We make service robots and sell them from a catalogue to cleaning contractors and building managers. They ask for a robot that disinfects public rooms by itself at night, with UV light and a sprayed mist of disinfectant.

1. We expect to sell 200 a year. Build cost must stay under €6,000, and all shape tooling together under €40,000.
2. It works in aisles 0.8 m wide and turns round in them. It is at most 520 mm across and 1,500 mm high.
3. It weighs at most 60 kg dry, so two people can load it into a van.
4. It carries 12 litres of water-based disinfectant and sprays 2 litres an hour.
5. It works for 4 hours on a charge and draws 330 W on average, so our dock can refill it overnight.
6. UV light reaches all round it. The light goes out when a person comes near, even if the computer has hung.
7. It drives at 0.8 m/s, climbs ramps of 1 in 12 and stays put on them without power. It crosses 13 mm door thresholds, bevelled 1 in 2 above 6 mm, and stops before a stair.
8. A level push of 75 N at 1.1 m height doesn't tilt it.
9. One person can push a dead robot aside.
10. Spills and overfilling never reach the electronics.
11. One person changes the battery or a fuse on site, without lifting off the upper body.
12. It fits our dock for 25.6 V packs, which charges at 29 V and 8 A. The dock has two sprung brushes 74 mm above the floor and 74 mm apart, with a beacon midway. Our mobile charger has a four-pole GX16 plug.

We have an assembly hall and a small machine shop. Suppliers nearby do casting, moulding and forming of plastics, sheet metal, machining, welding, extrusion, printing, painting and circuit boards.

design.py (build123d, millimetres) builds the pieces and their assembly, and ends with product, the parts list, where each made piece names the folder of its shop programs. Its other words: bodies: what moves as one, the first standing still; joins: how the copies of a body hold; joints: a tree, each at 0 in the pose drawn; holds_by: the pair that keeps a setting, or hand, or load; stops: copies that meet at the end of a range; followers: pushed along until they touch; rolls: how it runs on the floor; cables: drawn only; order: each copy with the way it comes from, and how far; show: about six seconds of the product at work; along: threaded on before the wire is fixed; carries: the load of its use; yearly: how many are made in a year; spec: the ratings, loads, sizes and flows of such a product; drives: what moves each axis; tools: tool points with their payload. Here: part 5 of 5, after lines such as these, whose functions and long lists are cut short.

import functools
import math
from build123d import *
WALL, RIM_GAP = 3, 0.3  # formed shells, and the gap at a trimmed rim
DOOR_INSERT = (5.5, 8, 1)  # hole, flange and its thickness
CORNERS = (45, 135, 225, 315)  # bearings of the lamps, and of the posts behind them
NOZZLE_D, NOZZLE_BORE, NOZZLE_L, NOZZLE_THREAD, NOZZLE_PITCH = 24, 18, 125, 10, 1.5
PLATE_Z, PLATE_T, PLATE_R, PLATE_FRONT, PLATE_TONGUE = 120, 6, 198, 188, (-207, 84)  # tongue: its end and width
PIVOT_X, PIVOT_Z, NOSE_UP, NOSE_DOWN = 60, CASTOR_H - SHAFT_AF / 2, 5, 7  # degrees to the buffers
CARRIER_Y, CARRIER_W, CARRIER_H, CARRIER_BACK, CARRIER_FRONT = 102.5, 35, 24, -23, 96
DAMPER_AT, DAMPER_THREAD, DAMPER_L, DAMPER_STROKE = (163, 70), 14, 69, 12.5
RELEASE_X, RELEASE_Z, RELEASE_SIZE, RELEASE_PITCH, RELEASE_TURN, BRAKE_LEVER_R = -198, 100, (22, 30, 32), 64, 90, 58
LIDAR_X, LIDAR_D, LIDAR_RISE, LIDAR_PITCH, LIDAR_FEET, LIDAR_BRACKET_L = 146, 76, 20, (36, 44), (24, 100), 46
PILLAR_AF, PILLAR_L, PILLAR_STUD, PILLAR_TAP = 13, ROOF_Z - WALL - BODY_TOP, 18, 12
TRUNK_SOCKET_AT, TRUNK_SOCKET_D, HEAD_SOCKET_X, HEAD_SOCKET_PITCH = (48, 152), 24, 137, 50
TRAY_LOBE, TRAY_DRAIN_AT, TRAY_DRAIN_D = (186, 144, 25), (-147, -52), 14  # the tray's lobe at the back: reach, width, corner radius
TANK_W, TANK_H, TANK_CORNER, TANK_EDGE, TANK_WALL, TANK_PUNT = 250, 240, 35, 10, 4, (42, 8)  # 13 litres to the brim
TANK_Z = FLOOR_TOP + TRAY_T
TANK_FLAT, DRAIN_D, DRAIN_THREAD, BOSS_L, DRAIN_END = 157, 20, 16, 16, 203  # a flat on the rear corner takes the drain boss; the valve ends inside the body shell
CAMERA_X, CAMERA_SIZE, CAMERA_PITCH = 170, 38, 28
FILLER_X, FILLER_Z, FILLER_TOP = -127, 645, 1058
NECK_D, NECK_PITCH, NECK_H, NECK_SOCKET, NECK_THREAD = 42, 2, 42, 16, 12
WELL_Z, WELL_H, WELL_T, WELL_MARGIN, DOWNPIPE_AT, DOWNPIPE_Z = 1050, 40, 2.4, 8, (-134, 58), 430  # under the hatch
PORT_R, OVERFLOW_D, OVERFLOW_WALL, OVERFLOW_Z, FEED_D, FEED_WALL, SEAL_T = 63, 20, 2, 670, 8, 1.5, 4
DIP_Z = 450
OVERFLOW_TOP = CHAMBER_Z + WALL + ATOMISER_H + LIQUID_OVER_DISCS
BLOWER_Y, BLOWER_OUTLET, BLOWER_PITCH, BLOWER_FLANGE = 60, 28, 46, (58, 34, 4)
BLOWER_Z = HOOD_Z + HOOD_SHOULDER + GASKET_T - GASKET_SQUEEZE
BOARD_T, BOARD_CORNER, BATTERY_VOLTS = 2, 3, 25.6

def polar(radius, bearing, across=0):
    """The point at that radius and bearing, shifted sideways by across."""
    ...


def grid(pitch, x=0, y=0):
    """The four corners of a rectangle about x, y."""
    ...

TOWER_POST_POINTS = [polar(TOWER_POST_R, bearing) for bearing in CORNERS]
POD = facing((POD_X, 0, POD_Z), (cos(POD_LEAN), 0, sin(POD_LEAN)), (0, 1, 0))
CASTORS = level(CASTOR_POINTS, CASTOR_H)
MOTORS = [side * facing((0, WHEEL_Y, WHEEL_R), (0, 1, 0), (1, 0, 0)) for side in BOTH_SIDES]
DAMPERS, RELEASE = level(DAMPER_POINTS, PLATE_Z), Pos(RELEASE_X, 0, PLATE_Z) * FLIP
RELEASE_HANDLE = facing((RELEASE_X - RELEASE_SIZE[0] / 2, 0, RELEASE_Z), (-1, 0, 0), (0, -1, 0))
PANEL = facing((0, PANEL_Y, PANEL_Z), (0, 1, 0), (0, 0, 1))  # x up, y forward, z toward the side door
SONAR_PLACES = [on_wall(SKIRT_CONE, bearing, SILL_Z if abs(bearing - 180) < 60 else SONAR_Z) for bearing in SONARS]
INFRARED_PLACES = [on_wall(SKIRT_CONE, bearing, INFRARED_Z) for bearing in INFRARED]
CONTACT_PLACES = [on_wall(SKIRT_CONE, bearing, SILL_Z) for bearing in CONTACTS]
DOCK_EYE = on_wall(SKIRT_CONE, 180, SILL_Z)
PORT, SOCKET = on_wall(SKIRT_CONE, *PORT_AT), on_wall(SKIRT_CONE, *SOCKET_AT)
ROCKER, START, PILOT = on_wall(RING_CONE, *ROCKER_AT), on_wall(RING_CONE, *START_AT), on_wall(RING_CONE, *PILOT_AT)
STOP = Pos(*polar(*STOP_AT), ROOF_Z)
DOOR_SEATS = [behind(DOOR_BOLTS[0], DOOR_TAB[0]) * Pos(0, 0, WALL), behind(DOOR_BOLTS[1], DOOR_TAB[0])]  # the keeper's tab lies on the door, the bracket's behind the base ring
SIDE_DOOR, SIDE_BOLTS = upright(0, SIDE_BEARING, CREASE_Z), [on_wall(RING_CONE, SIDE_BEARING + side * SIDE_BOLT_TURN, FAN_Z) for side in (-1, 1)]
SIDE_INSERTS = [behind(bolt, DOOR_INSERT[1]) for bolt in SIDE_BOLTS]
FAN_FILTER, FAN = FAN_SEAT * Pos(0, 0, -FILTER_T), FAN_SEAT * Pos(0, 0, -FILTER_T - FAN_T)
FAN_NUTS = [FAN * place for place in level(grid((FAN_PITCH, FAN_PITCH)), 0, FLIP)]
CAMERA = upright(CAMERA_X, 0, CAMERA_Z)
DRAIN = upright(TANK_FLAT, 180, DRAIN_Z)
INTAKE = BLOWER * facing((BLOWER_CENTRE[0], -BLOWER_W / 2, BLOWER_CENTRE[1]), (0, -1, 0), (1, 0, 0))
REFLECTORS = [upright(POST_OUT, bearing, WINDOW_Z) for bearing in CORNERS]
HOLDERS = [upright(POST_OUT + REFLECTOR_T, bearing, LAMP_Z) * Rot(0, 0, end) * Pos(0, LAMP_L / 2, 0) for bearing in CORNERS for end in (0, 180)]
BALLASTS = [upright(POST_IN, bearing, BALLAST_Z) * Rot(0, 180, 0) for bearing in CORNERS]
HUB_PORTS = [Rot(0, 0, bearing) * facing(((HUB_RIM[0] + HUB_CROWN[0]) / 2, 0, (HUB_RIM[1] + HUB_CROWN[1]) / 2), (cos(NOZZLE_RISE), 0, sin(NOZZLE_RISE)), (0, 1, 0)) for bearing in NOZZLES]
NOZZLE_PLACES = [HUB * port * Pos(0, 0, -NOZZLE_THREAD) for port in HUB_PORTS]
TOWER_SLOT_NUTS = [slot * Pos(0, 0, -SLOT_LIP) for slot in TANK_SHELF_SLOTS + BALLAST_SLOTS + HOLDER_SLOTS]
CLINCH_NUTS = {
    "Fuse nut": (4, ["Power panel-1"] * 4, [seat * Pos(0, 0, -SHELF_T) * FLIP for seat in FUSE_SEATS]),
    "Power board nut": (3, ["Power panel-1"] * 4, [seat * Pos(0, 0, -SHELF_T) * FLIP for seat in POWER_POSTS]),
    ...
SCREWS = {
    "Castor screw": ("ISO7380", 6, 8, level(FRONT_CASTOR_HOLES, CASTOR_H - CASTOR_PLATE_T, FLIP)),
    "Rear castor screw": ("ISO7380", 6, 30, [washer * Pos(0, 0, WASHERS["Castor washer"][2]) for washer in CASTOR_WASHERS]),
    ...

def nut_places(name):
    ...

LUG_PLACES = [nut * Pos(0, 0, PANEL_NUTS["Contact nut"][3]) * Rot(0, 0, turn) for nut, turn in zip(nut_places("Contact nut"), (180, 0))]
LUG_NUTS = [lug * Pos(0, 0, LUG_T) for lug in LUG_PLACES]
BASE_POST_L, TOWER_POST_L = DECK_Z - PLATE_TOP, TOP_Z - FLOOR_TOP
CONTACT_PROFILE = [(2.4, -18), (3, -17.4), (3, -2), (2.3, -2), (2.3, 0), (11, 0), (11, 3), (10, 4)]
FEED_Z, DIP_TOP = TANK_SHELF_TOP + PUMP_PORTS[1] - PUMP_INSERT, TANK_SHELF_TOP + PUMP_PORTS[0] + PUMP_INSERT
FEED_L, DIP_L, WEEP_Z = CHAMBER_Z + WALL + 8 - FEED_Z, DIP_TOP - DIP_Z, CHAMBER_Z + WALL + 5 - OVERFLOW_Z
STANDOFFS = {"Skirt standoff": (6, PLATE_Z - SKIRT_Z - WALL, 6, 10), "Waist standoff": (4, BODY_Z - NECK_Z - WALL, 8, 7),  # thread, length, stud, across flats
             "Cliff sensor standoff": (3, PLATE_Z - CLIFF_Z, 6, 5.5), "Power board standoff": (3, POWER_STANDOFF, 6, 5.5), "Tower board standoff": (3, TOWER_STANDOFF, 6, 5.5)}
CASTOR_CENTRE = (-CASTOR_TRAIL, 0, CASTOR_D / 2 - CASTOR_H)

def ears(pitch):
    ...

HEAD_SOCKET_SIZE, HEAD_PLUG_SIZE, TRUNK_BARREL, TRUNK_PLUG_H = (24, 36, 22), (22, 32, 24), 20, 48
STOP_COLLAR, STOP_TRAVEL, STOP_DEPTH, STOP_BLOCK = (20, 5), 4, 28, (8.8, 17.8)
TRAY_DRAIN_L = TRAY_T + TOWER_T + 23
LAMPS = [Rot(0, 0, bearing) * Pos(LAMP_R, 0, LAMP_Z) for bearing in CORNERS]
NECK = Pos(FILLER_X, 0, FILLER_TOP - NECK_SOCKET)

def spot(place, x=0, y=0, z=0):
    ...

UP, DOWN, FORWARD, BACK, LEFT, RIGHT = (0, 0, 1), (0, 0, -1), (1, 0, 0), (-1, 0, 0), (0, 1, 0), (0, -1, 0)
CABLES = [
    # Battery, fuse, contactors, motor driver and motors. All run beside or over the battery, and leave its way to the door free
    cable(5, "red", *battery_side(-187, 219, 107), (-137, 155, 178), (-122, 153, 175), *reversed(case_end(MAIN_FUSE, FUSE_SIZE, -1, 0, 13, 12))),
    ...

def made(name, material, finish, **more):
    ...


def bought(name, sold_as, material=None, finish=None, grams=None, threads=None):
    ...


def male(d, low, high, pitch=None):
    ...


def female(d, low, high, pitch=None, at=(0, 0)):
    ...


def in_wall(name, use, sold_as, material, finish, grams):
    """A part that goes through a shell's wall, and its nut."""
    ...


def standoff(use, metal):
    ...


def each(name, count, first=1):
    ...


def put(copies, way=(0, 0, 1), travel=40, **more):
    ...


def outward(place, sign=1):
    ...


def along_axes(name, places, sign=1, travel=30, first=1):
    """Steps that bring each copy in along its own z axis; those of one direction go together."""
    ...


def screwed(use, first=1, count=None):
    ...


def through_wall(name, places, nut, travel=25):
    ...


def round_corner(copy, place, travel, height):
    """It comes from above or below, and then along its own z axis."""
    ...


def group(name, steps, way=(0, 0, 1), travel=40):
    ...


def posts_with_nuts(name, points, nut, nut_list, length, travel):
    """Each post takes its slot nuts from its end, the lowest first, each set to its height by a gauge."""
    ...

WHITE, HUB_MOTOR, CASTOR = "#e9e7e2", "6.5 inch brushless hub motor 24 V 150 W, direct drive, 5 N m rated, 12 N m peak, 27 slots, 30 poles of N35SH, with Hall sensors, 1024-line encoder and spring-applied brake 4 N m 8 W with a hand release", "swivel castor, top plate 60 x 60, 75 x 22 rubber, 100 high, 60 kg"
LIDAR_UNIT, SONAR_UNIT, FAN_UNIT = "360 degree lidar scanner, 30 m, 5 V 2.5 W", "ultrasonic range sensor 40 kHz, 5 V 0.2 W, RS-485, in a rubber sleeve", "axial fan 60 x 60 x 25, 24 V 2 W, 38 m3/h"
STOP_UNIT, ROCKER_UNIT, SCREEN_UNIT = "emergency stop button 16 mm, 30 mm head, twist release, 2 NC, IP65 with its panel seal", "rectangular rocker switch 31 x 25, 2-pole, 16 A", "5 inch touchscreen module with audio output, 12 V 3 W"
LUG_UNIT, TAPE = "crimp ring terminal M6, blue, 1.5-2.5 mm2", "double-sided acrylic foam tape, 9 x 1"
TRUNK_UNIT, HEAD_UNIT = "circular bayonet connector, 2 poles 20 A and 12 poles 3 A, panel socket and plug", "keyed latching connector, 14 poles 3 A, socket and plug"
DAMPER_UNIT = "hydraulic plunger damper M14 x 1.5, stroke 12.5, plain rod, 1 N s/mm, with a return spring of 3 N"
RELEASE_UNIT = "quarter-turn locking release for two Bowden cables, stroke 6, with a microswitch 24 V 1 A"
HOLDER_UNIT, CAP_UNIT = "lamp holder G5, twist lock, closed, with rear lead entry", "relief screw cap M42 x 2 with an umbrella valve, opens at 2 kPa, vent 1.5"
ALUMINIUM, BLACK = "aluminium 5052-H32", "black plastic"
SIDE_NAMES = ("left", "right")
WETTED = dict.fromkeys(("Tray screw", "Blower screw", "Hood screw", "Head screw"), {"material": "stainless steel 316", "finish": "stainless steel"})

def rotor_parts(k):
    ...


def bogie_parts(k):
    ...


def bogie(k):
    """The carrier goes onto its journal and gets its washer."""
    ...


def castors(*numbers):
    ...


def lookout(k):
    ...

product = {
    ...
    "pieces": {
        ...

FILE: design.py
        **made("Skirt", "ABS", WHITE + " plastic"),
        **made("Charging contact", "copper", "nickel", threads=[male(6, CONTACT_PROFILE[0][1], -2)]),
        **made("Deck", ALUMINIUM, "aluminium"),
        **made("Waist spacer", "free-cutting steel 11SMnPb30", "zinc steel"),
        **made("Power panel", ALUMINIUM, "aluminium"),
        **made("Lidar bracket", ALUMINIUM, "aluminium"),
        **made("Lookout bracket", ALUMINIUM, "aluminium"),
        **made("Base ring", "ABS", WHITE + " plastic"),
        **made("Waist window", "PC", "#5d5c5e plastic"),
        **made("Door bracket", ALUMINIUM, "aluminium"),
        **made("Service door", "ABS", WHITE + " plastic"),
        **made("Side door", "ABS", WHITE + " plastic"),
        **made("Waist ring", "ABS", "#7b7977 plastic"),
        **made("Tower floor", ALUMINIUM, "aluminium"),
        **made("Tower post", "aluminium 6063-T6", "aluminium"),
        **made("Drip tray", "PP", "grey plastic"),
        **made("Tank", "HDPE", "#dfe6e6 plastic"),
        **made("Dip pipe", "PP", "white plastic"),
        **made("Tank shelf", ALUMINIUM, "aluminium"),
        **made("Reflector", "aluminium 1050-H14", "polished aluminium"),
        **made("Top plate", ALUMINIUM, "aluminium"),
        **made("Head pillar", "aluminium 6061-T6", "aluminium", threads=[male(5, -PILLAR_STUD, -2)]),
        **made("Mist chamber", "PP", "#dfe6e6 plastic"),
        **made("Overflow pipe", "PP", "white plastic"),
        **made("Feed pipe", "PP", "white plastic"),
        **made("Chamber gasket", "foam", "black foam"),  # closed-cell EPDM sponge
        **made("Mist hood", "PP", "#dfe6e6 plastic"),
        **made("Blower gasket", "foam", "black foam"),  # the same sponge
        **made("Riser", "PP", "white plastic"),
        **made("Filler pipe", "PP", "white plastic"),
        **made("Filler neck", "PP", "white plastic", threads=[male(NECK_D, NECK_H - NECK_THREAD, NECK_H, NECK_PITCH)]),
        **made("Filler well", "PP", "white plastic"),
        **made("Downpipe", "PP", "white plastic"),
        **made("Intake duct", "ABS", BLACK),
        **made("Body shell", ALUMINIUM, WHITE + " paint"),
        **made("Side panel", "acrylic", "#0b0d24 plastic"),
        **made("Camera window", "acrylic", "#3c4438 plastic"),
        **made("Seam ring", "ABS", BLACK),
        **made("Tower board", "FR4", "green"),
        **made("Head shell", "ABS", WHITE + " plastic"),
        **made("Screen pod", "PA12", WHITE + " paint"),
        **made("Screen gasket", "foam", "black foam"),
        **made("Hatch ledge", "ABS", WHITE + " plastic"),
        **made("Filler hatch", "ABS", WHITE + " plastic"),
        **made("Column gasket", "foam", "white foam"),  # closed-cell silicone sponge
        **made("Column base", "acrylic", "white plastic"),
        **made("Column sleeve", "acrylic", "clear"),
        **made("Column cap", "acrylic", "clear"),
        **made("Nozzle hub", "PP", "white plastic", threads=[{"male": False, "d": NOZZLE_D, "pitch": NOZZLE_PITCH, "from": tuple(port.position), "to": tuple((port * Pos(0, 0, -NOZZLE_THREAD)).position)} for port in HUB_PORTS]),
        **made("Nozzle", "PP", "white plastic", threads=[male(NOZZLE_D, 0, NOZZLE_THREAD + 2, NOZZLE_PITCH)]),
        **bought("Hub motor stator", HUB_MOTOR, "steel", "steel", 270),
        **bought("Hub motor core", HUB_MOTOR, "electrical steel M400-50A", "steel", 630),
        **bought("Hub motor winding", HUB_MOTOR, "copper", "copper", 380),
        **bought("Hub motor encoder", HUB_MOTOR, "FR4", "green plastic", 12),
        **bought("Hub motor rotor", HUB_MOTOR, "aluminium", "black paint", 360),
        **bought("Hub motor yoke", HUB_MOTOR, "mild steel", "steel", 240),
        **bought("Hub motor magnets", HUB_MOTOR, "neodymium", "nickel", 210),
        **bought("Hub motor cover", HUB_MOTOR, "aluminium", "aluminium", 150),
        **bought("Hub motor brake", HUB_MOTOR, "steel", "zinc steel", 560),
        **bought("Hub motor brake disc", HUB_MOTOR, "steel", "steel", 60),
        **bought("Brake lever", HUB_MOTOR, "steel", "zinc steel", 22),
        **bought("Brake cable stop", HUB_MOTOR, "steel", "zinc steel", 11),
        **bought("Bearing inner ring", HUB_MOTOR, "steel", "steel", 12),
        **bought("Bearing outer ring", HUB_MOTOR, "steel", "steel", 27),
        **bought("Tyre", HUB_MOTOR, "rubber", "black rubber", 420),
        **bought("Castor plate", CASTOR, "zinc steel", "zinc steel", 100),
        **bought("Castor fork", CASTOR, "zinc steel", "zinc steel", 135),
        **bought("Castor wheel", CASTOR, "rubber", "dark grey rubber", 85),
        **bought("Castor washer", "ISO7089 M6"),
        **bought("Pivot washer", "large or penny washer ISO7093 M8, 24 x 2, zinc steel", "mild steel", "zinc steel", 6.2),
        **bought("Damper", DAMPER_UNIT, "steel", "blackened steel", 50, [male(DAMPER_THREAD, 0, DAMPER_L)]),
        **bought("Damper plunger", DAMPER_UNIT, "steel", "chrome", 6),
        **bought("Damper nut", "lock nut M14 x 1.5, 17 across flats", "mild steel", "zinc steel", 4, [female(DAMPER_THREAD, 0, 5)]),
        **bought("Brake release", RELEASE_UNIT, "zinc", "dark grey paint", 80),
        **bought("Brake release handle", RELEASE_UNIT, "zinc", "red paint", 38),
        **bought("Pivot bush", "flanged plain bush 16 x 18 x 12, flange 24, plastic", "filled pa6 with solid lubricant", "dark grey plastic", 1.2),
        **bought("Rubber buffer", "rubber buffer 20 x 10, M6 stud", "rubber", "black rubber", 9, [male(6, -PLATE_T, 0)]),
        **bought("Front buffer", "rubber buffer 20 x 5, M6 stud", "rubber", "black rubber", 7, [male(6, -PLATE_T, 0)]),
        **bought("Post dowel", "ISO2338 5x12"),
        **bought("Fan nut", "ISO10511 M4"),
        **bought("Contact nut", "ISO4032 M6"),
        **bought("Terminal nut", "ISO7040 M6"),
        **bought("Ring terminal", LUG_UNIT, "copper, tinned", "tin", 1.06),
        **bought("Ring terminal sleeve", LUG_UNIT, "pvc", "blue plastic", 0.09),
        **bought("Door insert", "flanged press-in insert M4 for plastics, knurled, for a 5.5 hole", "brass", "brass", 0.6, [female(4, -DOOR_INSERT[2], WALL - 0.2)]),
        **bought("Window seal", "self-adhesive EPDM sponge strip 6 x 2", "foam", "dark grey foam", 3),
        **bought("Side panel tape", TAPE, "foam", "black foam", 8),
        **bought("Camera window tape", TAPE, "foam", "black foam", 2),
        **{name: entry for use in ("Tray seal", "Head seal")
           for name, entry in bought(use, "bonded seal M4, 4.1 x 7 x 1, stainless steel with an FKM lip", "stainless steel 316", "stainless steel", 0.2).items()},
        **{use: {"bought": f"CLINCH M{thread}"} for use, (thread, _, _) in CLINCH_NUTS.items()},
        **bought("Tower slot nut", "T-slot nut with spring ball for profile, slot 5, M4, steel", "mild steel", "zinc steel", 2, [female(4, -3.7, 0.8)]),
        **{name: entry for use in STANDOFFS for name, entry in standoff(use, "steel" if use in ("Skirt standoff", "Cliff sensor standoff") else "brass").items()},
        **{use: {"bought": f"{standard} {'M' * (standard != 'TAPPING')}{thread}x{length}", **WETTED.get(use, {})} for use, (standard, thread, length, _) in SCREWS.items()},
        **bought("Battery", "lithium iron phosphate battery pack 25.6 V 60 Ah, with protection board, thermistor, RS-485 gauge and one plug for load, charge and data", "cells in a steel case", "blue paint", 13000),
        **bought("Main fuse", "MIDI fuse 40 A 58 V in a covered holder", "PA6", BLACK, 55),
        **bought("Key fuse", "blade fuse 2 A 32 V in a covered holder", "PA6", BLACK, 12),
        **bought("Charge guard", "dual ideal diode module 40 V 15 A, one diode and a status output for each inlet, with a 10 A fuse", "aluminium", "black paint", 30),
        **bought("Contactor", "DC contactor 60 A, coil 24 V 2 W with suppressor", "PA6", BLACK, 90),
        **bought("Router", "wireless router, 12 V 4 W", "ABS", "dark grey plastic", 110),
        **bought("Motor driver", "dual hub motor servo driver 24 V, 2 x 15 A, CAN, with two brake switches", "aluminium", "black paint", 430),
        **bought("Computer", "fanless computer, 12 V 20 W", "aluminium", "dark grey paint", 750),
        **bought("Inertial sensor", "inertial sensor module, USB, 5 V 0.2 W", "aluminium", "red paint", 30),
        **bought("Cliff sensor", "infrared time-of-flight cliff sensor, 2 m, 100 Hz, 5 V 0.2 W, RS-485", "ABS", BLACK, 10),
        **bought("Ultrasonic sensor", SONAR_UNIT, "ABS", BLACK, 14),
        **bought("Ultrasonic sensor sleeve", SONAR_UNIT, "rubber", "black rubber", 3),
        **in_wall("Infrared sensor", "Infrared sensor", "infrared obstacle sensor, 5 V 0.1 W, RS-485", "PC", "#4a4450 plastic", 5),
        **in_wall("Dock receiver", "Dock receiver", "infrared dock beacon receiver, two eyes, 5 V 0.1 W, RS-485", "PC", "#4a4450 plastic", 5),
        **in_wall("Service port", "Service port", "panel socket with RJ45 and USB", "PA6", "#2e2a22 plastic", 22),
        **in_wall("Charging socket", "Charging socket", "circular panel socket GX16, front flange, 4 pins, 5 A a pin", "zinc", "dark grey paint", 14),
        **in_wall("Start button", "Start button", "panel push button 16 mm, momentary, 2 A", "stainless steel", "stainless steel", 16),
        **in_wall("Pilot lamp", "Pilot lamp", "LED pilot lamp 8 mm, 12 V 0.1 W", "PC", "#d98c80 plastic", 4),
        **in_wall("Stop button body", "Stop button", STOP_UNIT, "PA6", "yellow plastic", 5),
        **bought("Stop button head", STOP_UNIT, "PA6", "red plastic", 6),
        **bought("Stop button contacts", STOP_UNIT, "PA6", "grey plastic", 5),
        **bought("Main switch", ROCKER_UNIT, "PA6", "#3a1a16 plastic", 11),
        **bought("Main switch rocker", ROCKER_UNIT, "PC", "#a01c14 plastic", 4),
        **bought("Fan frame", FAN_UNIT, "PBT", BLACK, 38),
        **bought("Fan rotor", FAN_UNIT, "PBT", "dark grey plastic", 26),
        **bought("Fan filter", "fan filter 60 x 60 x 6, a finger guard with a washable G3 mat", "PP", BLACK, 9),
        **bought("Lidar base", LIDAR_UNIT, "aluminium", "black paint", 120, [female(3, 0, 8, at=point) for point in grid(LIDAR_PITCH)]),
        **bought("Lidar head", LIDAR_UNIT, "PC", "#301014 plastic", 70),
        **bought("Cable grommet", "rubber grommet for a 20 mm hole, 16 mm bore, 5 mm panel", "rubber EPDM", "black rubber", 3),
        **bought("Trunk socket", TRUNK_UNIT, "PA6", BLACK, 22, [male(TRUNK_SOCKET_D, -TRUNK_BARREL, 0, 1.5)]),
        **bought("Trunk socket nut", "panel nut M24 x 1.5", "brass", "nickel", 9, [female(TRUNK_SOCKET_D, 0, 4, 1.5)]),
        **bought("Trunk plug", TRUNK_UNIT, "PA6", "blue plastic", 30),
        **bought("Head socket", HEAD_UNIT, "PA6", BLACK, 18),
        **bought("Head plug", HEAD_UNIT, "PA6", "grey plastic", 18),
        **bought("Filler seal", "pipe seal for 32 mm pipe, 4 mm wall", "rubber EPDM", "black rubber", 6),
        **bought("Filler guide", "pipe grommet for 32 mm pipe, 5 mm panel", "rubber EPDM", "black rubber", 7),
        **bought("Overflow seal", "pipe seal for 32 mm pipe, 4 mm wall", "rubber EPDM", "black rubber", 6),
        **bought("Overfill valve", "float ball overfill valve, 32 mm body, push-in socket for 20 mm pipe", "PP", "grey plastic", 30),
        **bought("Small seal", "pipe seal for 8 mm pipe, 4 mm wall", "rubber EPDM", "black rubber", 2),
        **bought("Level switch", "capacitive level probe 8 x 220, two switching points, 5 V 0.1 W", "PP", BLACK, 18),
        **bought("Drain boss", "spin-weld boss, M16 x 1.5", "HDPE", "white plastic", 6, [female(DRAIN_THREAD, 0, BOSS_L, 1.5)]),
        **bought("Drain valve", "self-closing plug half of a drain and refill coupling, M16 x 1.5, with its seal, an inflow limiter of 1.2 l/min and a 6 mm pickup tube", "PP", "white plastic", 10, [male(DRAIN_THREAD, -12, 0, 1.5)]),
        **bought("Tray drain", "bulkhead hose tail M14 x 1.5 for a 10 mm hose, with its seal", "PP", "grey plastic", 2, [male(TRAY_DRAIN_D, 16 - TRAY_DRAIN_L, 0, 1.5)]),
        **bought("Tray drain nut", "lock nut M14 x 1.5, polypropylene", "PP", "grey plastic", 1, [female(TRAY_DRAIN_D, 0, 5, 1.5)]),
        **bought("Strainer", "suction strainer for 8 mm pipe", "PP", "grey plastic", 3),
        **bought("Pump", "diaphragm pump 24 V 8 W, 0.6 l/min, push-in ports 8 mm, EPDM valves, suppressed motor", "PP", "dark grey plastic", 260),
        **bought("Camera", "USB camera module with wide lens, 5 V 1 W", "aluminium", "black paint", 50, [female(3, 0, 7, at=point) for point in ears(CAMERA_PITCH)]),
        **bought("Ballast", "electronic ballast 24 V DC for one 17 W T5 tube", "PC V0", "white plastic", 85),
        **bought("Lamp holder", HOLDER_UNIT, "PBT", "#1c3c66 plastic", 6),
        **bought("Lamp holder box", HOLDER_UNIT, "PBT", "white plastic", 1.5),
        **bought("UV lamp", "UV-C lamp T5, G5, 356 mm, 17 W, 254 nm", "glass", "#c4fbff plastic", 42),
        **bought("Atomiser", "six-disc ultrasonic atomiser 1.7 MHz, 48 V 120 W, 2 l/h, with its seal", "stainless steel 316", "stainless steel", 620, [male(16, -14, 0, 1.5)]),
        **bought("Atomiser nut", "lock nut M16 x 1.5", "stainless steel 316", "stainless steel", 8, [female(16, 0, 5, 1.5)]),
        **bought("Float switch", "float switch, M8 bulkhead with its seal, 0.5 A", "PP", "white plastic", 9, [male(8, -14, 0)]),
        **bought("Float switch nut", "lock nut M8, polypropylene", "PP", "white plastic", 1, [female(8, 0, 4)]),
        **bought("Blower", "sealed centrifugal blower 75 x 32, 24 V 6 W, 18 m3/h", "PBT", BLACK, 95, [female(4, 0, 7, at=point) for point in ears(BLOWER_PITCH)]),
        **bought("Intake filter", "push-in vent plug for a 36 mm bore, with filter fleece", "TPE", "white plastic", 12),
        **bought("Filler cap", CAP_UNIT, "PP", "blue plastic", 9, [female(NECK_D, -NECK_THREAD, 0, NECK_PITCH)]),
        **bought("Relief valve", CAP_UNIT, "silicone rubber", "orange rubber", 1),
        **bought("Atomiser driver", "atomiser driver, 24 V to 48 V, 150 W", "aluminium", "aluminium", 240),
        **bought("Presence radar", "24 GHz FMCW people radar for vehicles, 8 m, odometry by RS-485, relay contact, 5 V 0.4 W", "ABS", "dark grey plastic", 10),
        **bought("Speaker", "boxed loudspeaker, 8 ohm 3 W", "ABS", BLACK, 55),
        **bought("Screen glass", SCREEN_UNIT, "glass", "#7cc4ff plastic", 50),
        **bought("Screen case", SCREEN_UNIT, "ABS", BLACK, 110),
        **bought("Column light", "LED light bar 12 x 128, cyan, 24 V 1.5 W", "PC", "#35f0dc plastic", 12),
        **bought("Hub O-ring", "ORING 24x2", "rubber FKM"),
        **bought("Column O-ring", "ORING 32x2", "rubber FKM"),
    },
    "bodies": {
        "frame": ["Base plate-1"],
        **{f"{side} bogie": bogie_parts(k) for k, side in enumerate(SIDE_NAMES, 1)},
        **{f"{side} plunger": [f"Damper plunger-{k}"] for k, side in enumerate(SIDE_NAMES, 1)},
        "release handle": ["Brake release handle-1"],
        "stop button": ["Stop button head-1"],
        **{f"{side} wheel": rotor_parts(k) for k, side in enumerate(SIDE_NAMES, 1)},
        **{f"castor fork {k}": [f"Castor fork-{k}"] for k in range(1, 5)},
        **{f"castor wheel {k}": [f"Castor wheel-{k}"] for k in range(1, 5)},
    },
    "joins": [
        *[[bush, f"Wheel carrier-{1 + k // 2}", "press"] for k, bush in enumerate(each("Pivot bush", 4))],
        *[[dowel, "Base plate-1" if k < 4 else "Tower floor-1", "press"] for k, dowel in enumerate(each("Post dowel", 8))],
        ["Battery mat-1", "Base plate-1", "glue"], ["Pressure pad-1", "Battery keeper-1", "glue"],
        *[[pad, "Tank shelf-1", "glue"] for pad in each("Pressure pad", 2, 2)], *[[pad, "Battery cover-1", "glue"] for pad in each("Pressure pad", 2, 4)],
        ["Window seal-1", "Base ring-1", "glue"], *[[insert, "Base ring-1", "press"] for insert in each("Door insert", 2)],
        *[[sleeve, "Skirt-1", "press"] for sleeve in each("Ultrasonic sensor sleeve", 6)],  # rubber, pushed in by hand
        *[[nut, sheet, "press"] for use, (_, sheets, _) in CLINCH_NUTS.items() for nut, sheet in zip(each(use, len(sheets)), sheets)],  # clinched
        ["Main switch-1", "Base ring-1", "snap"],
        # Grommets and seals hold by their rubber lips, and the pipes, the valve and the level probe by the seals' grip
        *[[f"Cable grommet-{k}", plate, "snap"] for k, plate in enumerate(["Deck-1"] * 2 + ["Tower floor-1"] + ["Top plate-1"] * 3, 1)],
        *[[seal, "Tank-1", "snap"] for seal in ["Filler seal-1", "Overflow seal-1", *each("Small seal", 2)]],
        ["Filler guide-1", "Top plate-1", "snap"],
        ["Dip pipe-1", "Small seal-1", "press"], ["Level switch-1", "Small seal-2", "press"], ["Overfill valve-1", "Overflow seal-1", "press"],
        ["Filler pipe-1", "Filler seal-1", "press"], ["Filler pipe-1", "Filler guide-1", "press"], ["Intake filter-1", "Intake duct-1", "press"],
        ["Drain boss-1", "Tank-1", "weld"],  # spin weld
        ["Overflow pipe-1", "Mist chamber-1", "weld"], ["Feed pipe-1", "Mist chamber-1", "weld"], ["Riser-1", "Mist hood-1", "weld"], ["Filler neck-1", "Filler pipe-1", "weld"],  # hot air
        ["Strainer-1", "Dip pipe-1", "weld"], ["Filler well-1", "Filler neck-1", "weld"], ["Downpipe-1", "Filler well-1", "weld"],  # hot air
        *[[f"{glazing} tape-{k}", piece, "glue"] for glazing, k in (("Side panel", 1), ("Side panel", 2), ("Camera window", 1)) for piece in (f"{glazing}-{k}", "Body shell-1")],
        ["Screen pod-1", "Head shell-1", "glue"], ["Hatch ledge-1", "Head shell-1", "glue"], ["Screen gasket-1", "Screen pod-1", "glue"], ["Filler hatch-1", "Hatch ledge-1", "rests"],
        ["Intake duct-1", "Blower-1", "glue"], ["Column gasket-1", "Column base-1", "glue"],
        ["Column sleeve-1", "Column base-1", "glue"], ["Column cap-1", "Column sleeve-1", "glue"],  # solvent cement
        *[["Hub O-ring-1", piece, "press"] for piece in ("Nozzle hub-1", "Riser-1")],  # held by its squeeze, and pulled out by hand
    ],
    "joints": [
        *[{"name": f"{side} bogie", "type": "hinge", "on": "frame", "moves": f"{side} bogie", "at": [PIVOT_X, y, PIVOT_Z], "axis": [0, -1, 0], "range": [-NOSE_DOWN, NOSE_UP], "holds_by": "load"}
          for side, y in zip(SIDE_NAMES, (CARRIER_Y, -CARRIER_Y))],
        *[{"name": f"{side} damper", "type": "slide", "on": "frame", "moves": f"{side} plunger", "at": tuple(at.position), "axis": UP, "range": [0, DAMPER_STROKE]} for side, at in zip(SIDE_NAMES, DAMPERS)],
        {"name": "brake release", "type": "hinge", "on": "frame", "moves": "release handle", "at": tuple(RELEASE_HANDLE.position), "axis": FORWARD, "range": [0, RELEASE_TURN],
         "holds_by": ["Brake release-1", "Brake release handle-1"]},
        {"name": "stop button", "type": "slide", "on": "frame", "moves": "stop button", "at": tuple(STOP.position), "axis": DOWN, "range": [0, STOP_TRAVEL],
         "holds_by": ["Stop button body-1", "Stop button head-1"]},
        *[{"name": f"{side} wheel", "type": "hinge", "on": f"{side} bogie", "moves": f"{side} wheel", "at": tuple(at.position), "axis": [0, 1, 0]} for side, at in zip(SIDE_NAMES, MOTORS)],
        *[{"name": f"castor swivel {k}", "type": "hinge", "on": on, "moves": f"castor fork {k}", "at": tuple(at.position), "axis": UP}
          for k, (on, at) in enumerate(zip(("left bogie", "right bogie", "frame", "frame"), CASTORS), 1)],
        *[{"name": f"castor wheel {k}", "type": "hinge", "on": f"castor fork {k}", "moves": f"castor wheel {k}", "at": tuple((at * Pos(CASTOR_CENTRE)).position), "axis": [0, 1, 0]} for k, at in enumerate(CASTORS, 1)],
    ],
    "stops": [stop for k, side in enumerate(SIDE_NAMES, 1) for stop in (
        {"joint": f"{side} bogie", "at": NOSE_UP, "between": [f"Castor arm-{k}", f"Front buffer-{k}"]}, {"joint": f"{side} bogie", "at": -NOSE_DOWN, "between": [f"Wheel carrier-{k}", f"Rubber buffer-{k}"]},
        *[{"joint": f"{side} damper", "at": end, "between": [f"Damper plunger-{k}", f"Damper-{k}"]} for end in (0, DAMPER_STROKE)])],
    "followers": [{"joint": f"{side} damper", "between": [f"Damper plunger-{k}", f"Castor arm-{k}"], "toward": -1} for k, side in enumerate(SIDE_NAMES, 1)],
    # The driver limits the wheels to 0.8 m/s, to 0.2 m/s astern, and their braking to 1.2 m/s2. Without current the brakes close: 97 N, which holds it on a ramp of 1 in 12, which asks 53.
    # To push it by hand, the handle under the service door is turned upright
    "drives": [{"joint": f"{side} wheel", "by": [f"Hub motor stator-{k}", f"Hub motor rotor-{k}"], "rated": 5, "peak": 12, "speed": 560, "brake": True} for k, side in enumerate(SIDE_NAMES, 1)],
    "rolls": {"along": [1, 0, 0], "wheels": [*[[f"{side} wheel", f"Tyre-{k}"] for k, side in enumerate(SIDE_NAMES, 1)], *[[f"castor wheel {k}", f"Castor wheel-{k}"] for k in range(1, 5)]]},
    "tools": [{"on": "Tank-1", "at": [0, 0, TANK_Z + TANK_H / 2], "payload_kg": 12}],
    "carries": [{"on": ["Tank-1"], "newtons": 120}],
    # Rail 1, battery 25.6 V, 40 A fuse, main contactor (coil through the 2 A key fuse and the rocker switch): to the drive contactor and to the power board.
    # Rail 2, 25.6 V through the drive contactor (first stop contact), 30 A peak: motor driver; one cable a motor with phases, Hall sensors, encoder and brake; CAN to the computer.
    #   The same stop contact feeds the driver's brake switches (0.65 A), so the stop button, a blown fuse or switching off closes both brakes.
    #   The brake release works by two Bowden cables; its microswitch opens the driver's enable input, so the robot can't drive while its brakes are off.
    # Rail 3, 25.6 V through the power board's 15 A fuse and stop relay (second stop contact), 9 A: orange trunk cable to the tower board, which switches
    #   the four ballasts (3 A), the atomiser driver (5.3 A), the pump (0.35 A), the blower and the column lights (0.25 A each).
    #   The ballasts lie between a relay and a soft-start transistor; the presence radars drop both, and the controller reads each back before it lights the lamps.
    # Rail 4, 25.6 V through the power board's 5 A fuse: cooling fan, both stop circuits with the brakes, and the two converters.
    # Rail 5, 12 V 3 A from the power board: computer (by USB: lidar, camera, inertial sensor; its own inputs: start button, service port, charge guard), router, pilot lamp;
    #   and by the grey trunk cable, with RS-485 and the stop circuits, through the tower board: screen (which drives the speaker).
    # Rail 6, 5 V 1 A from the power board, with RS-485: the skirt's left chain (dock receiver, ultrasonic and infrared sensors), its right chain, and the front and rear cliff sensors.
    #   The battery's gauge is on the same bus, and sends the robot to its dock at 15%.
    # Rail 7, 5 V 0.5 A from the tower board, fed by rail 3 or 5, so also while the stop is pressed: presence radars, level probe and float switch, each to its input there; the probe's upper point ends a refill.
    #   The radars get the odometry by RS-485, and take out what stands still in the room.
    # Charging, 29 V 8 A: the two rear contacts and the front socket, each through its own diode in the charge guard, which keeps the other dead, to the battery's plug.
    #   The socket has two pins for each pole: 1 and 2 are plus, 3 and 4 minus.
    #   The guard tells the computer which inlet is live: the contacts end the docking, and the socket blocks the drive.
    "cables": CABLES,
    # The harness is laid step by step, before each cover closes over it; the order leaves it out, simplified. The skirt's leads are plugged through the two doorways, before the battery goes in.
    # Lamps, nozzles, hatch and intake filter come off by hand. The base's fuses and the power board's plugs face the side door; the battery slides out at the service door, and computer and driver after it.
    # The body shell lifts off over a full tank, whose joints stay as they are.
    # Head and tower each hang on one plug, with a loop of lead that lets them be lifted clear first
    "order": [
        {"put": ["Base plate-1"]}, put(each("Post dowel", 4), UP, 15), put(each("Base post", 4), UP, 20), *screwed("Base post screw"), put(each("Rubber buffer", 2) + each("Front buffer", 2), DOWN, 15),
        put("Shaft block-1", DOWN), *group("bogies", [{"put": ["Bogie shaft-1"]}, *bogie(1), *bogie(2)], DOWN, 90), *screwed("Shaft screw"),
        *[put([f"Damper-{k}", f"Damper plunger-{k}"], UP, 25) for k in (1, 2)], put(each("Damper nut", 2), UP, 60),
        put(each("Castor block", 2), DOWN), *castors(3, 4), put(each("Castor washer", 8), DOWN, 10), *screwed("Rear castor screw"),
        put("Brake release-1", DOWN), *screwed("Brake release screw"),
        put(each("Cliff sensor standoff", 4), DOWN, 12), put(each("Cliff sensor", 2), DOWN, 30), *screwed("Cliff sensor screw", 1, 4), put(each("Skirt standoff", 6), DOWN, 12),
        *group("bulkhead", [{"put": ["Bulkhead-1"]}, put(each("Bulkhead nut", 8), FORWARD, 25)], UP, 200), *screwed("Bulkhead screw"),
        put(["Battery mat-1", "Battery stop-1"], UP, 200), *screwed("Battery stop screw", 1, 2),
        {"put": ["Computer-1", "Motor driver-1"], "path": [[-5, 0, 0], [0, 0, 170]]}, *screwed("Computer screw"), *screwed("Driver screw"),
        *group("battery cover", [{"put": ["Battery cover-1"]}, put(each("Pressure pad", 2, 4), DOWN, 160)], UP, 200), *screwed("Cover screw"),
        *group("deck", [
            {"put": ["Deck-1"]}, put([*each("Cable grommet", 2), "Trunk socket-1"], UP, 25), put(["Trunk socket nut-1", "Charge guard-1"], DOWN, 25), *screwed("Charge guard screw"),
            put(each("Waist spacer", 4)), *screwed("Spacer screw"), put([*each("Contactor", 2), "Router-1"], DOWN), *screwed("Switchgear screw"),
            *group("door mount", [{"put": ["Door bracket-1"]}, put("Door nut-2", outward(DOOR_SEATS[1], -1), 45)], DOWN), *screwed("Door bracket screw"),
            *group("power panel", [
                {"put": ["Power panel-1"]}, put(each("Fuse nut", 4) + each("Power board nut", 4), outward(PANEL, -1)), put(["Main fuse-1", "Key fuse-1"], outward(PANEL)), *screwed("Fuse screw"),
                put(each("Power board standoff", 4), outward(PANEL), 10), put("Power board-1", outward(PANEL)), *screwed("Power board screw")], DOWN), *screwed("Power panel screw"),
            *group("lidar", [{"put": ["Lidar bracket-1"]}, put(["Lidar base-1", "Lidar head-1"]), *screwed("Lidar screw")]), put("Inertial sensor-1"), *screwed("Deck unit screw"),
            *group("base ring", [{"put": ["Base ring-1"]}, *along_axes("Door insert", SIDE_INSERTS, -1, 10), put("Window seal-1", UP, 10)], UP, 240), *screwed("Base ring screw"),
            put(["Main switch-1", "Main switch rocker-1"], outward(ROCKER), 25),
            put("Start button-1", outward(START), 25), round_corner("Start button nut-1", nut_places("Start button nut")[0], 25, -110),
            put("Pilot lamp-1", outward(PILOT), 25), round_corner("Pilot lamp nut-1", nut_places("Pilot lamp nut")[0], 25, -110)], UP, 130), *screwed("Deck screw"),
        *lookout(1), *lookout(2), *screwed("Lookout screw"), put("Trunk plug-1", UP, 15),
        *group("skirt", [
            {"put": ["Skirt-1"]}, *[put([f"Ultrasonic sensor-{k}", f"Ultrasonic sensor sleeve-{k}"], outward(at, -1), 15) for k, at in enumerate(SONAR_PLACES, 1)],
            *through_wall("Infrared sensor", INFRARED_PLACES, "Infrared sensor nut"), *through_wall("Dock receiver", [DOCK_EYE], "Dock receiver nut"), *through_wall("Service port", [PORT], "Service port nut"),
            *through_wall("Charging socket", [SOCKET], "Charging socket nut"), *through_wall("Charging contact", CONTACT_PLACES, "Contact nut"),
            *[put([f"Ring terminal-{k}", f"Ring terminal sleeve-{k}"], outward(at), 15) for k, at in enumerate(LUG_PLACES, 1)], *along_axes("Terminal nut", LUG_NUTS, 1, 15)], DOWN, 200), *screwed("Skirt screw"),
        put("Brake release handle-1", BACK, 30), put("Battery-1", BACK, 330),
        *group("keeper", [{"put": ["Battery keeper-1"]}, put("Door nut-1", outward(DOOR_SEATS[0], -1), 10), put("Pressure pad-1", FORWARD, 10)], BACK, 60), *screwed("Battery stop screw", 3, 2),
        put("Service door-1", BACK), *screwed("Door screw"),
        *group("side door", [{"put": ["Side door-1"]}, put("Fan filter-1", outward(FAN, -1)), put(["Fan frame-1", "Fan rotor-1"], outward(FAN, -1)), *screwed("Fan screw"),
                             *along_axes("Fan nut", FAN_NUTS, 1, 12)], outward(SIDE_DOOR), 60), *screwed("Side door screw"),
        *group("tower frame", [
            {"put": ["Tower floor-1"]}, put(["Cable grommet-3", *each("Post dowel", 4, 5)], UP, 15),
            put("Drip tray-1"), put([*each("Tray seal", 4), "Tray drain-1"], UP, 50), *screwed("Tray screw"), put("Tray drain nut-1", DOWN, 25),
            *posts_with_nuts("Tower post", TOWER_POST_POINTS, "Tower slot nut", TOWER_SLOT_NUTS, TOWER_POST_L, 20), *screwed("Tower post screw"),
            put(each("Waist standoff", 6), DOWN, 12), put("Waist ring-1", DOWN), put("Waist window-1", DOWN), *screwed("Waist screw")], UP, 120), *screwed("Tower screw"),
        *group("tank", [
            {"put": ["Tank-1"]}, put("Drain boss-1", outward(DRAIN), 10), put("Drain valve-1", outward(DRAIN), 15), put(["Filler seal-1", "Overflow seal-1", "Small seal-2"], UP, 10), put("Overfill valve-1", UP, 60), put("Level switch-1", UP, 230),
            *group("suction", [{"put": ["Dip pipe-1"]}, put("Strainer-1", DOWN, 15), put("Small seal-1", UP, 45)], UP, 240)], UP, 490),
        *group("tank shelf", [
            {"put": ["Tank shelf-1"]}, put(each("Pump nut", 4), DOWN, 10), put(each("Pressure pad", 2, 2), DOWN), put("Camera-1", outward(CAMERA)), *screwed("Camera screw")], UP, 250), *screwed("Tank shelf screw"),
        *along_axes("Ballast", BALLASTS, 1, 10), *[round_corner(screw, at, 35, 200) for screw, at in zip(each("Ballast screw", 8), SCREWS["Ballast screw"][3])],
        put("Pump-1", UP, 240), *screwed("Pump screw"),
        *along_axes("Reflector", REFLECTORS, 1, 45), *[put([f"Lamp holder-{k}", f"Lamp holder box-{k}"], outward(at), 45) for k, at in enumerate(HOLDERS, 1)], *screwed("Lamp holder screw"),
        *group("top plate", [{"put": ["Top plate-1"]}, put(each("Cable grommet", 3, 4), UP, 10), put("Filler guide-1", DOWN, 10)]), put(each("Head pillar", 4), UP, 25),
        *group("mist chamber", [
            {"put": ["Mist chamber-1"]}, put(["Overflow pipe-1", "Feed pipe-1"], DOWN, 100), put(["Atomiser-1", "Float switch-1"], UP, 110),
            put(["Atomiser nut-1", "Float switch nut-1"], DOWN, 15)], UP, 480), put("Chamber gasket-1", UP, 190),
        *group("mist hood", [{"put": ["Mist hood-1"]}, put("Riser-1", UP, 15), put("Blower gasket-1", UP, 20), put("Blower-1", UP, 20), *screwed("Blower screw")], UP, 190), *screwed("Hood screw"),
        *group("filler", [{"put": ["Filler pipe-1"]}, put("Filler neck-1", UP, 20), put("Filler well-1"), put("Downpipe-1", DOWN, 10), put(["Filler cap-1", "Relief valve-1"], UP, 20)], UP, 500),
        *group("body shell", [{"put": ["Body shell-1"]}, *[put(copy, way, 20) for glazing, k, way in (("Side panel", 1, (0, -1, 0)), ("Side panel", 2, (0, 1, 0)), ("Camera window", 1, (-1, 0, 0)))
                                                           for copy in (f"{glazing} tape-{k}", f"{glazing}-{k}")]], UP, 830),
        put("Seam ring-1", UP, 330), *screwed("Seam ring screw"),
        put(each("Tower board standoff", 4), UP, 10), put("Tower board-1", UP, 170), *screwed("Tower board screw"),
        {"put": ["Speaker-1"], "path": [[0, 0, 30], [-70, 0, 0]]}, put(["Atomiser driver-1", "Head socket-1", *each("Presence radar", 4)], UP, 190), *screwed("Head unit screw"), *screwed("Radar screw"),
        put("Head plug-1", UP, 15), put("Intake duct-1", outward(INTAKE), 20),
        *group("head", [
            {"put": ["Head shell-1"]}, put("Hatch ledge-1", DOWN, 20),
            *group("screen pod", [{"put": ["Screen pod-1"]}, put("Screen gasket-1", outward(POD, -1)), put(["Screen glass-1", "Screen case-1"], outward(POD, -1)), *screwed("Screen screw")], outward(POD), 70),
            put(["Stop button body-1", "Stop button head-1"], outward(STOP)), *along_axes("Stop button nut", nut_places("Stop button nut"), 1, 15), put("Stop button contacts-1", outward(STOP, -1)),
            *group("column", [{"put": ["Column base-1"]}, put("Column gasket-1", DOWN, 10), put("Column sleeve-1", UP, 10), put("Column cap-1", UP, 10), put("Column O-ring-1", UP, 10),
                              put(each("Column light", 4), DOWN, 135)]), *screwed("Column screw")], UP, 330),
        put(each("Head seal", 4), UP, 10), *screwed("Head screw"), put("Filler hatch-1", UP, 20), put("Intake filter-1", outward(INTAKE)),

        *group("nozzles", [{"put": ["Nozzle hub-1"]}, put("Hub O-ring-1", DOWN, 25), *along_axes("Nozzle", NOZZLE_PLACES, 1, 15)], UP, 35),
        *[put(f"UV lamp-{k}", (*polar(1, bearing), 0), 45, turn={"at": tuple(at.position), "axis": UP, "angle": 90}) for k, (bearing, at) in enumerate(zip(CORNERS, LAMPS), 1)],
    ],
    "show": [
        {"light": True, "seconds": 0.6},
        {"move": {"roll": 700}, "seconds": 2},
        {"move": {f"castor swivel {k}": 180 for k in range(1, 5)}, "seconds": 0.8},
        {"move": {"roll": 0}, "seconds": 2},
    ],
    "spec": {"size": [464, 466, 1338], "grams": 50000, "volts": BATTERY_VOLTS, "watts": 330, "run_hours": 4,
             "flows": [*[{"of": "air", "in": [0, BLOWER_Y, BLOWER_Z + 10], "out": spot(place, z=NOZZLE_L - 3), "bore": 12} for place in NOZZLE_PLACES],
                       {"of": "water", "in": spot(NECK, z=NECK_H - 5), "out": [FILLER_X, 0, FILLER_Z + 3], "bore": 25},
                       {"of": "water", "in": [0, -PORT_R, DIP_Z + 3], "out": [0, -PORT_R, FEED_Z + FEED_L - 3], "bore": 4},
                       {"of": "water", "in": [*DOWNPIPE_AT, WELL_Z], "out": [*DOWNPIPE_AT, DOWNPIPE_Z + 3], "bore": 4},
                       {"of": "water", "in": [0, PORT_R, OVERFLOW_TOP - 3], "out": [0, PORT_R, OVERFLOW_Z + 3], "bore": 14}]},
}
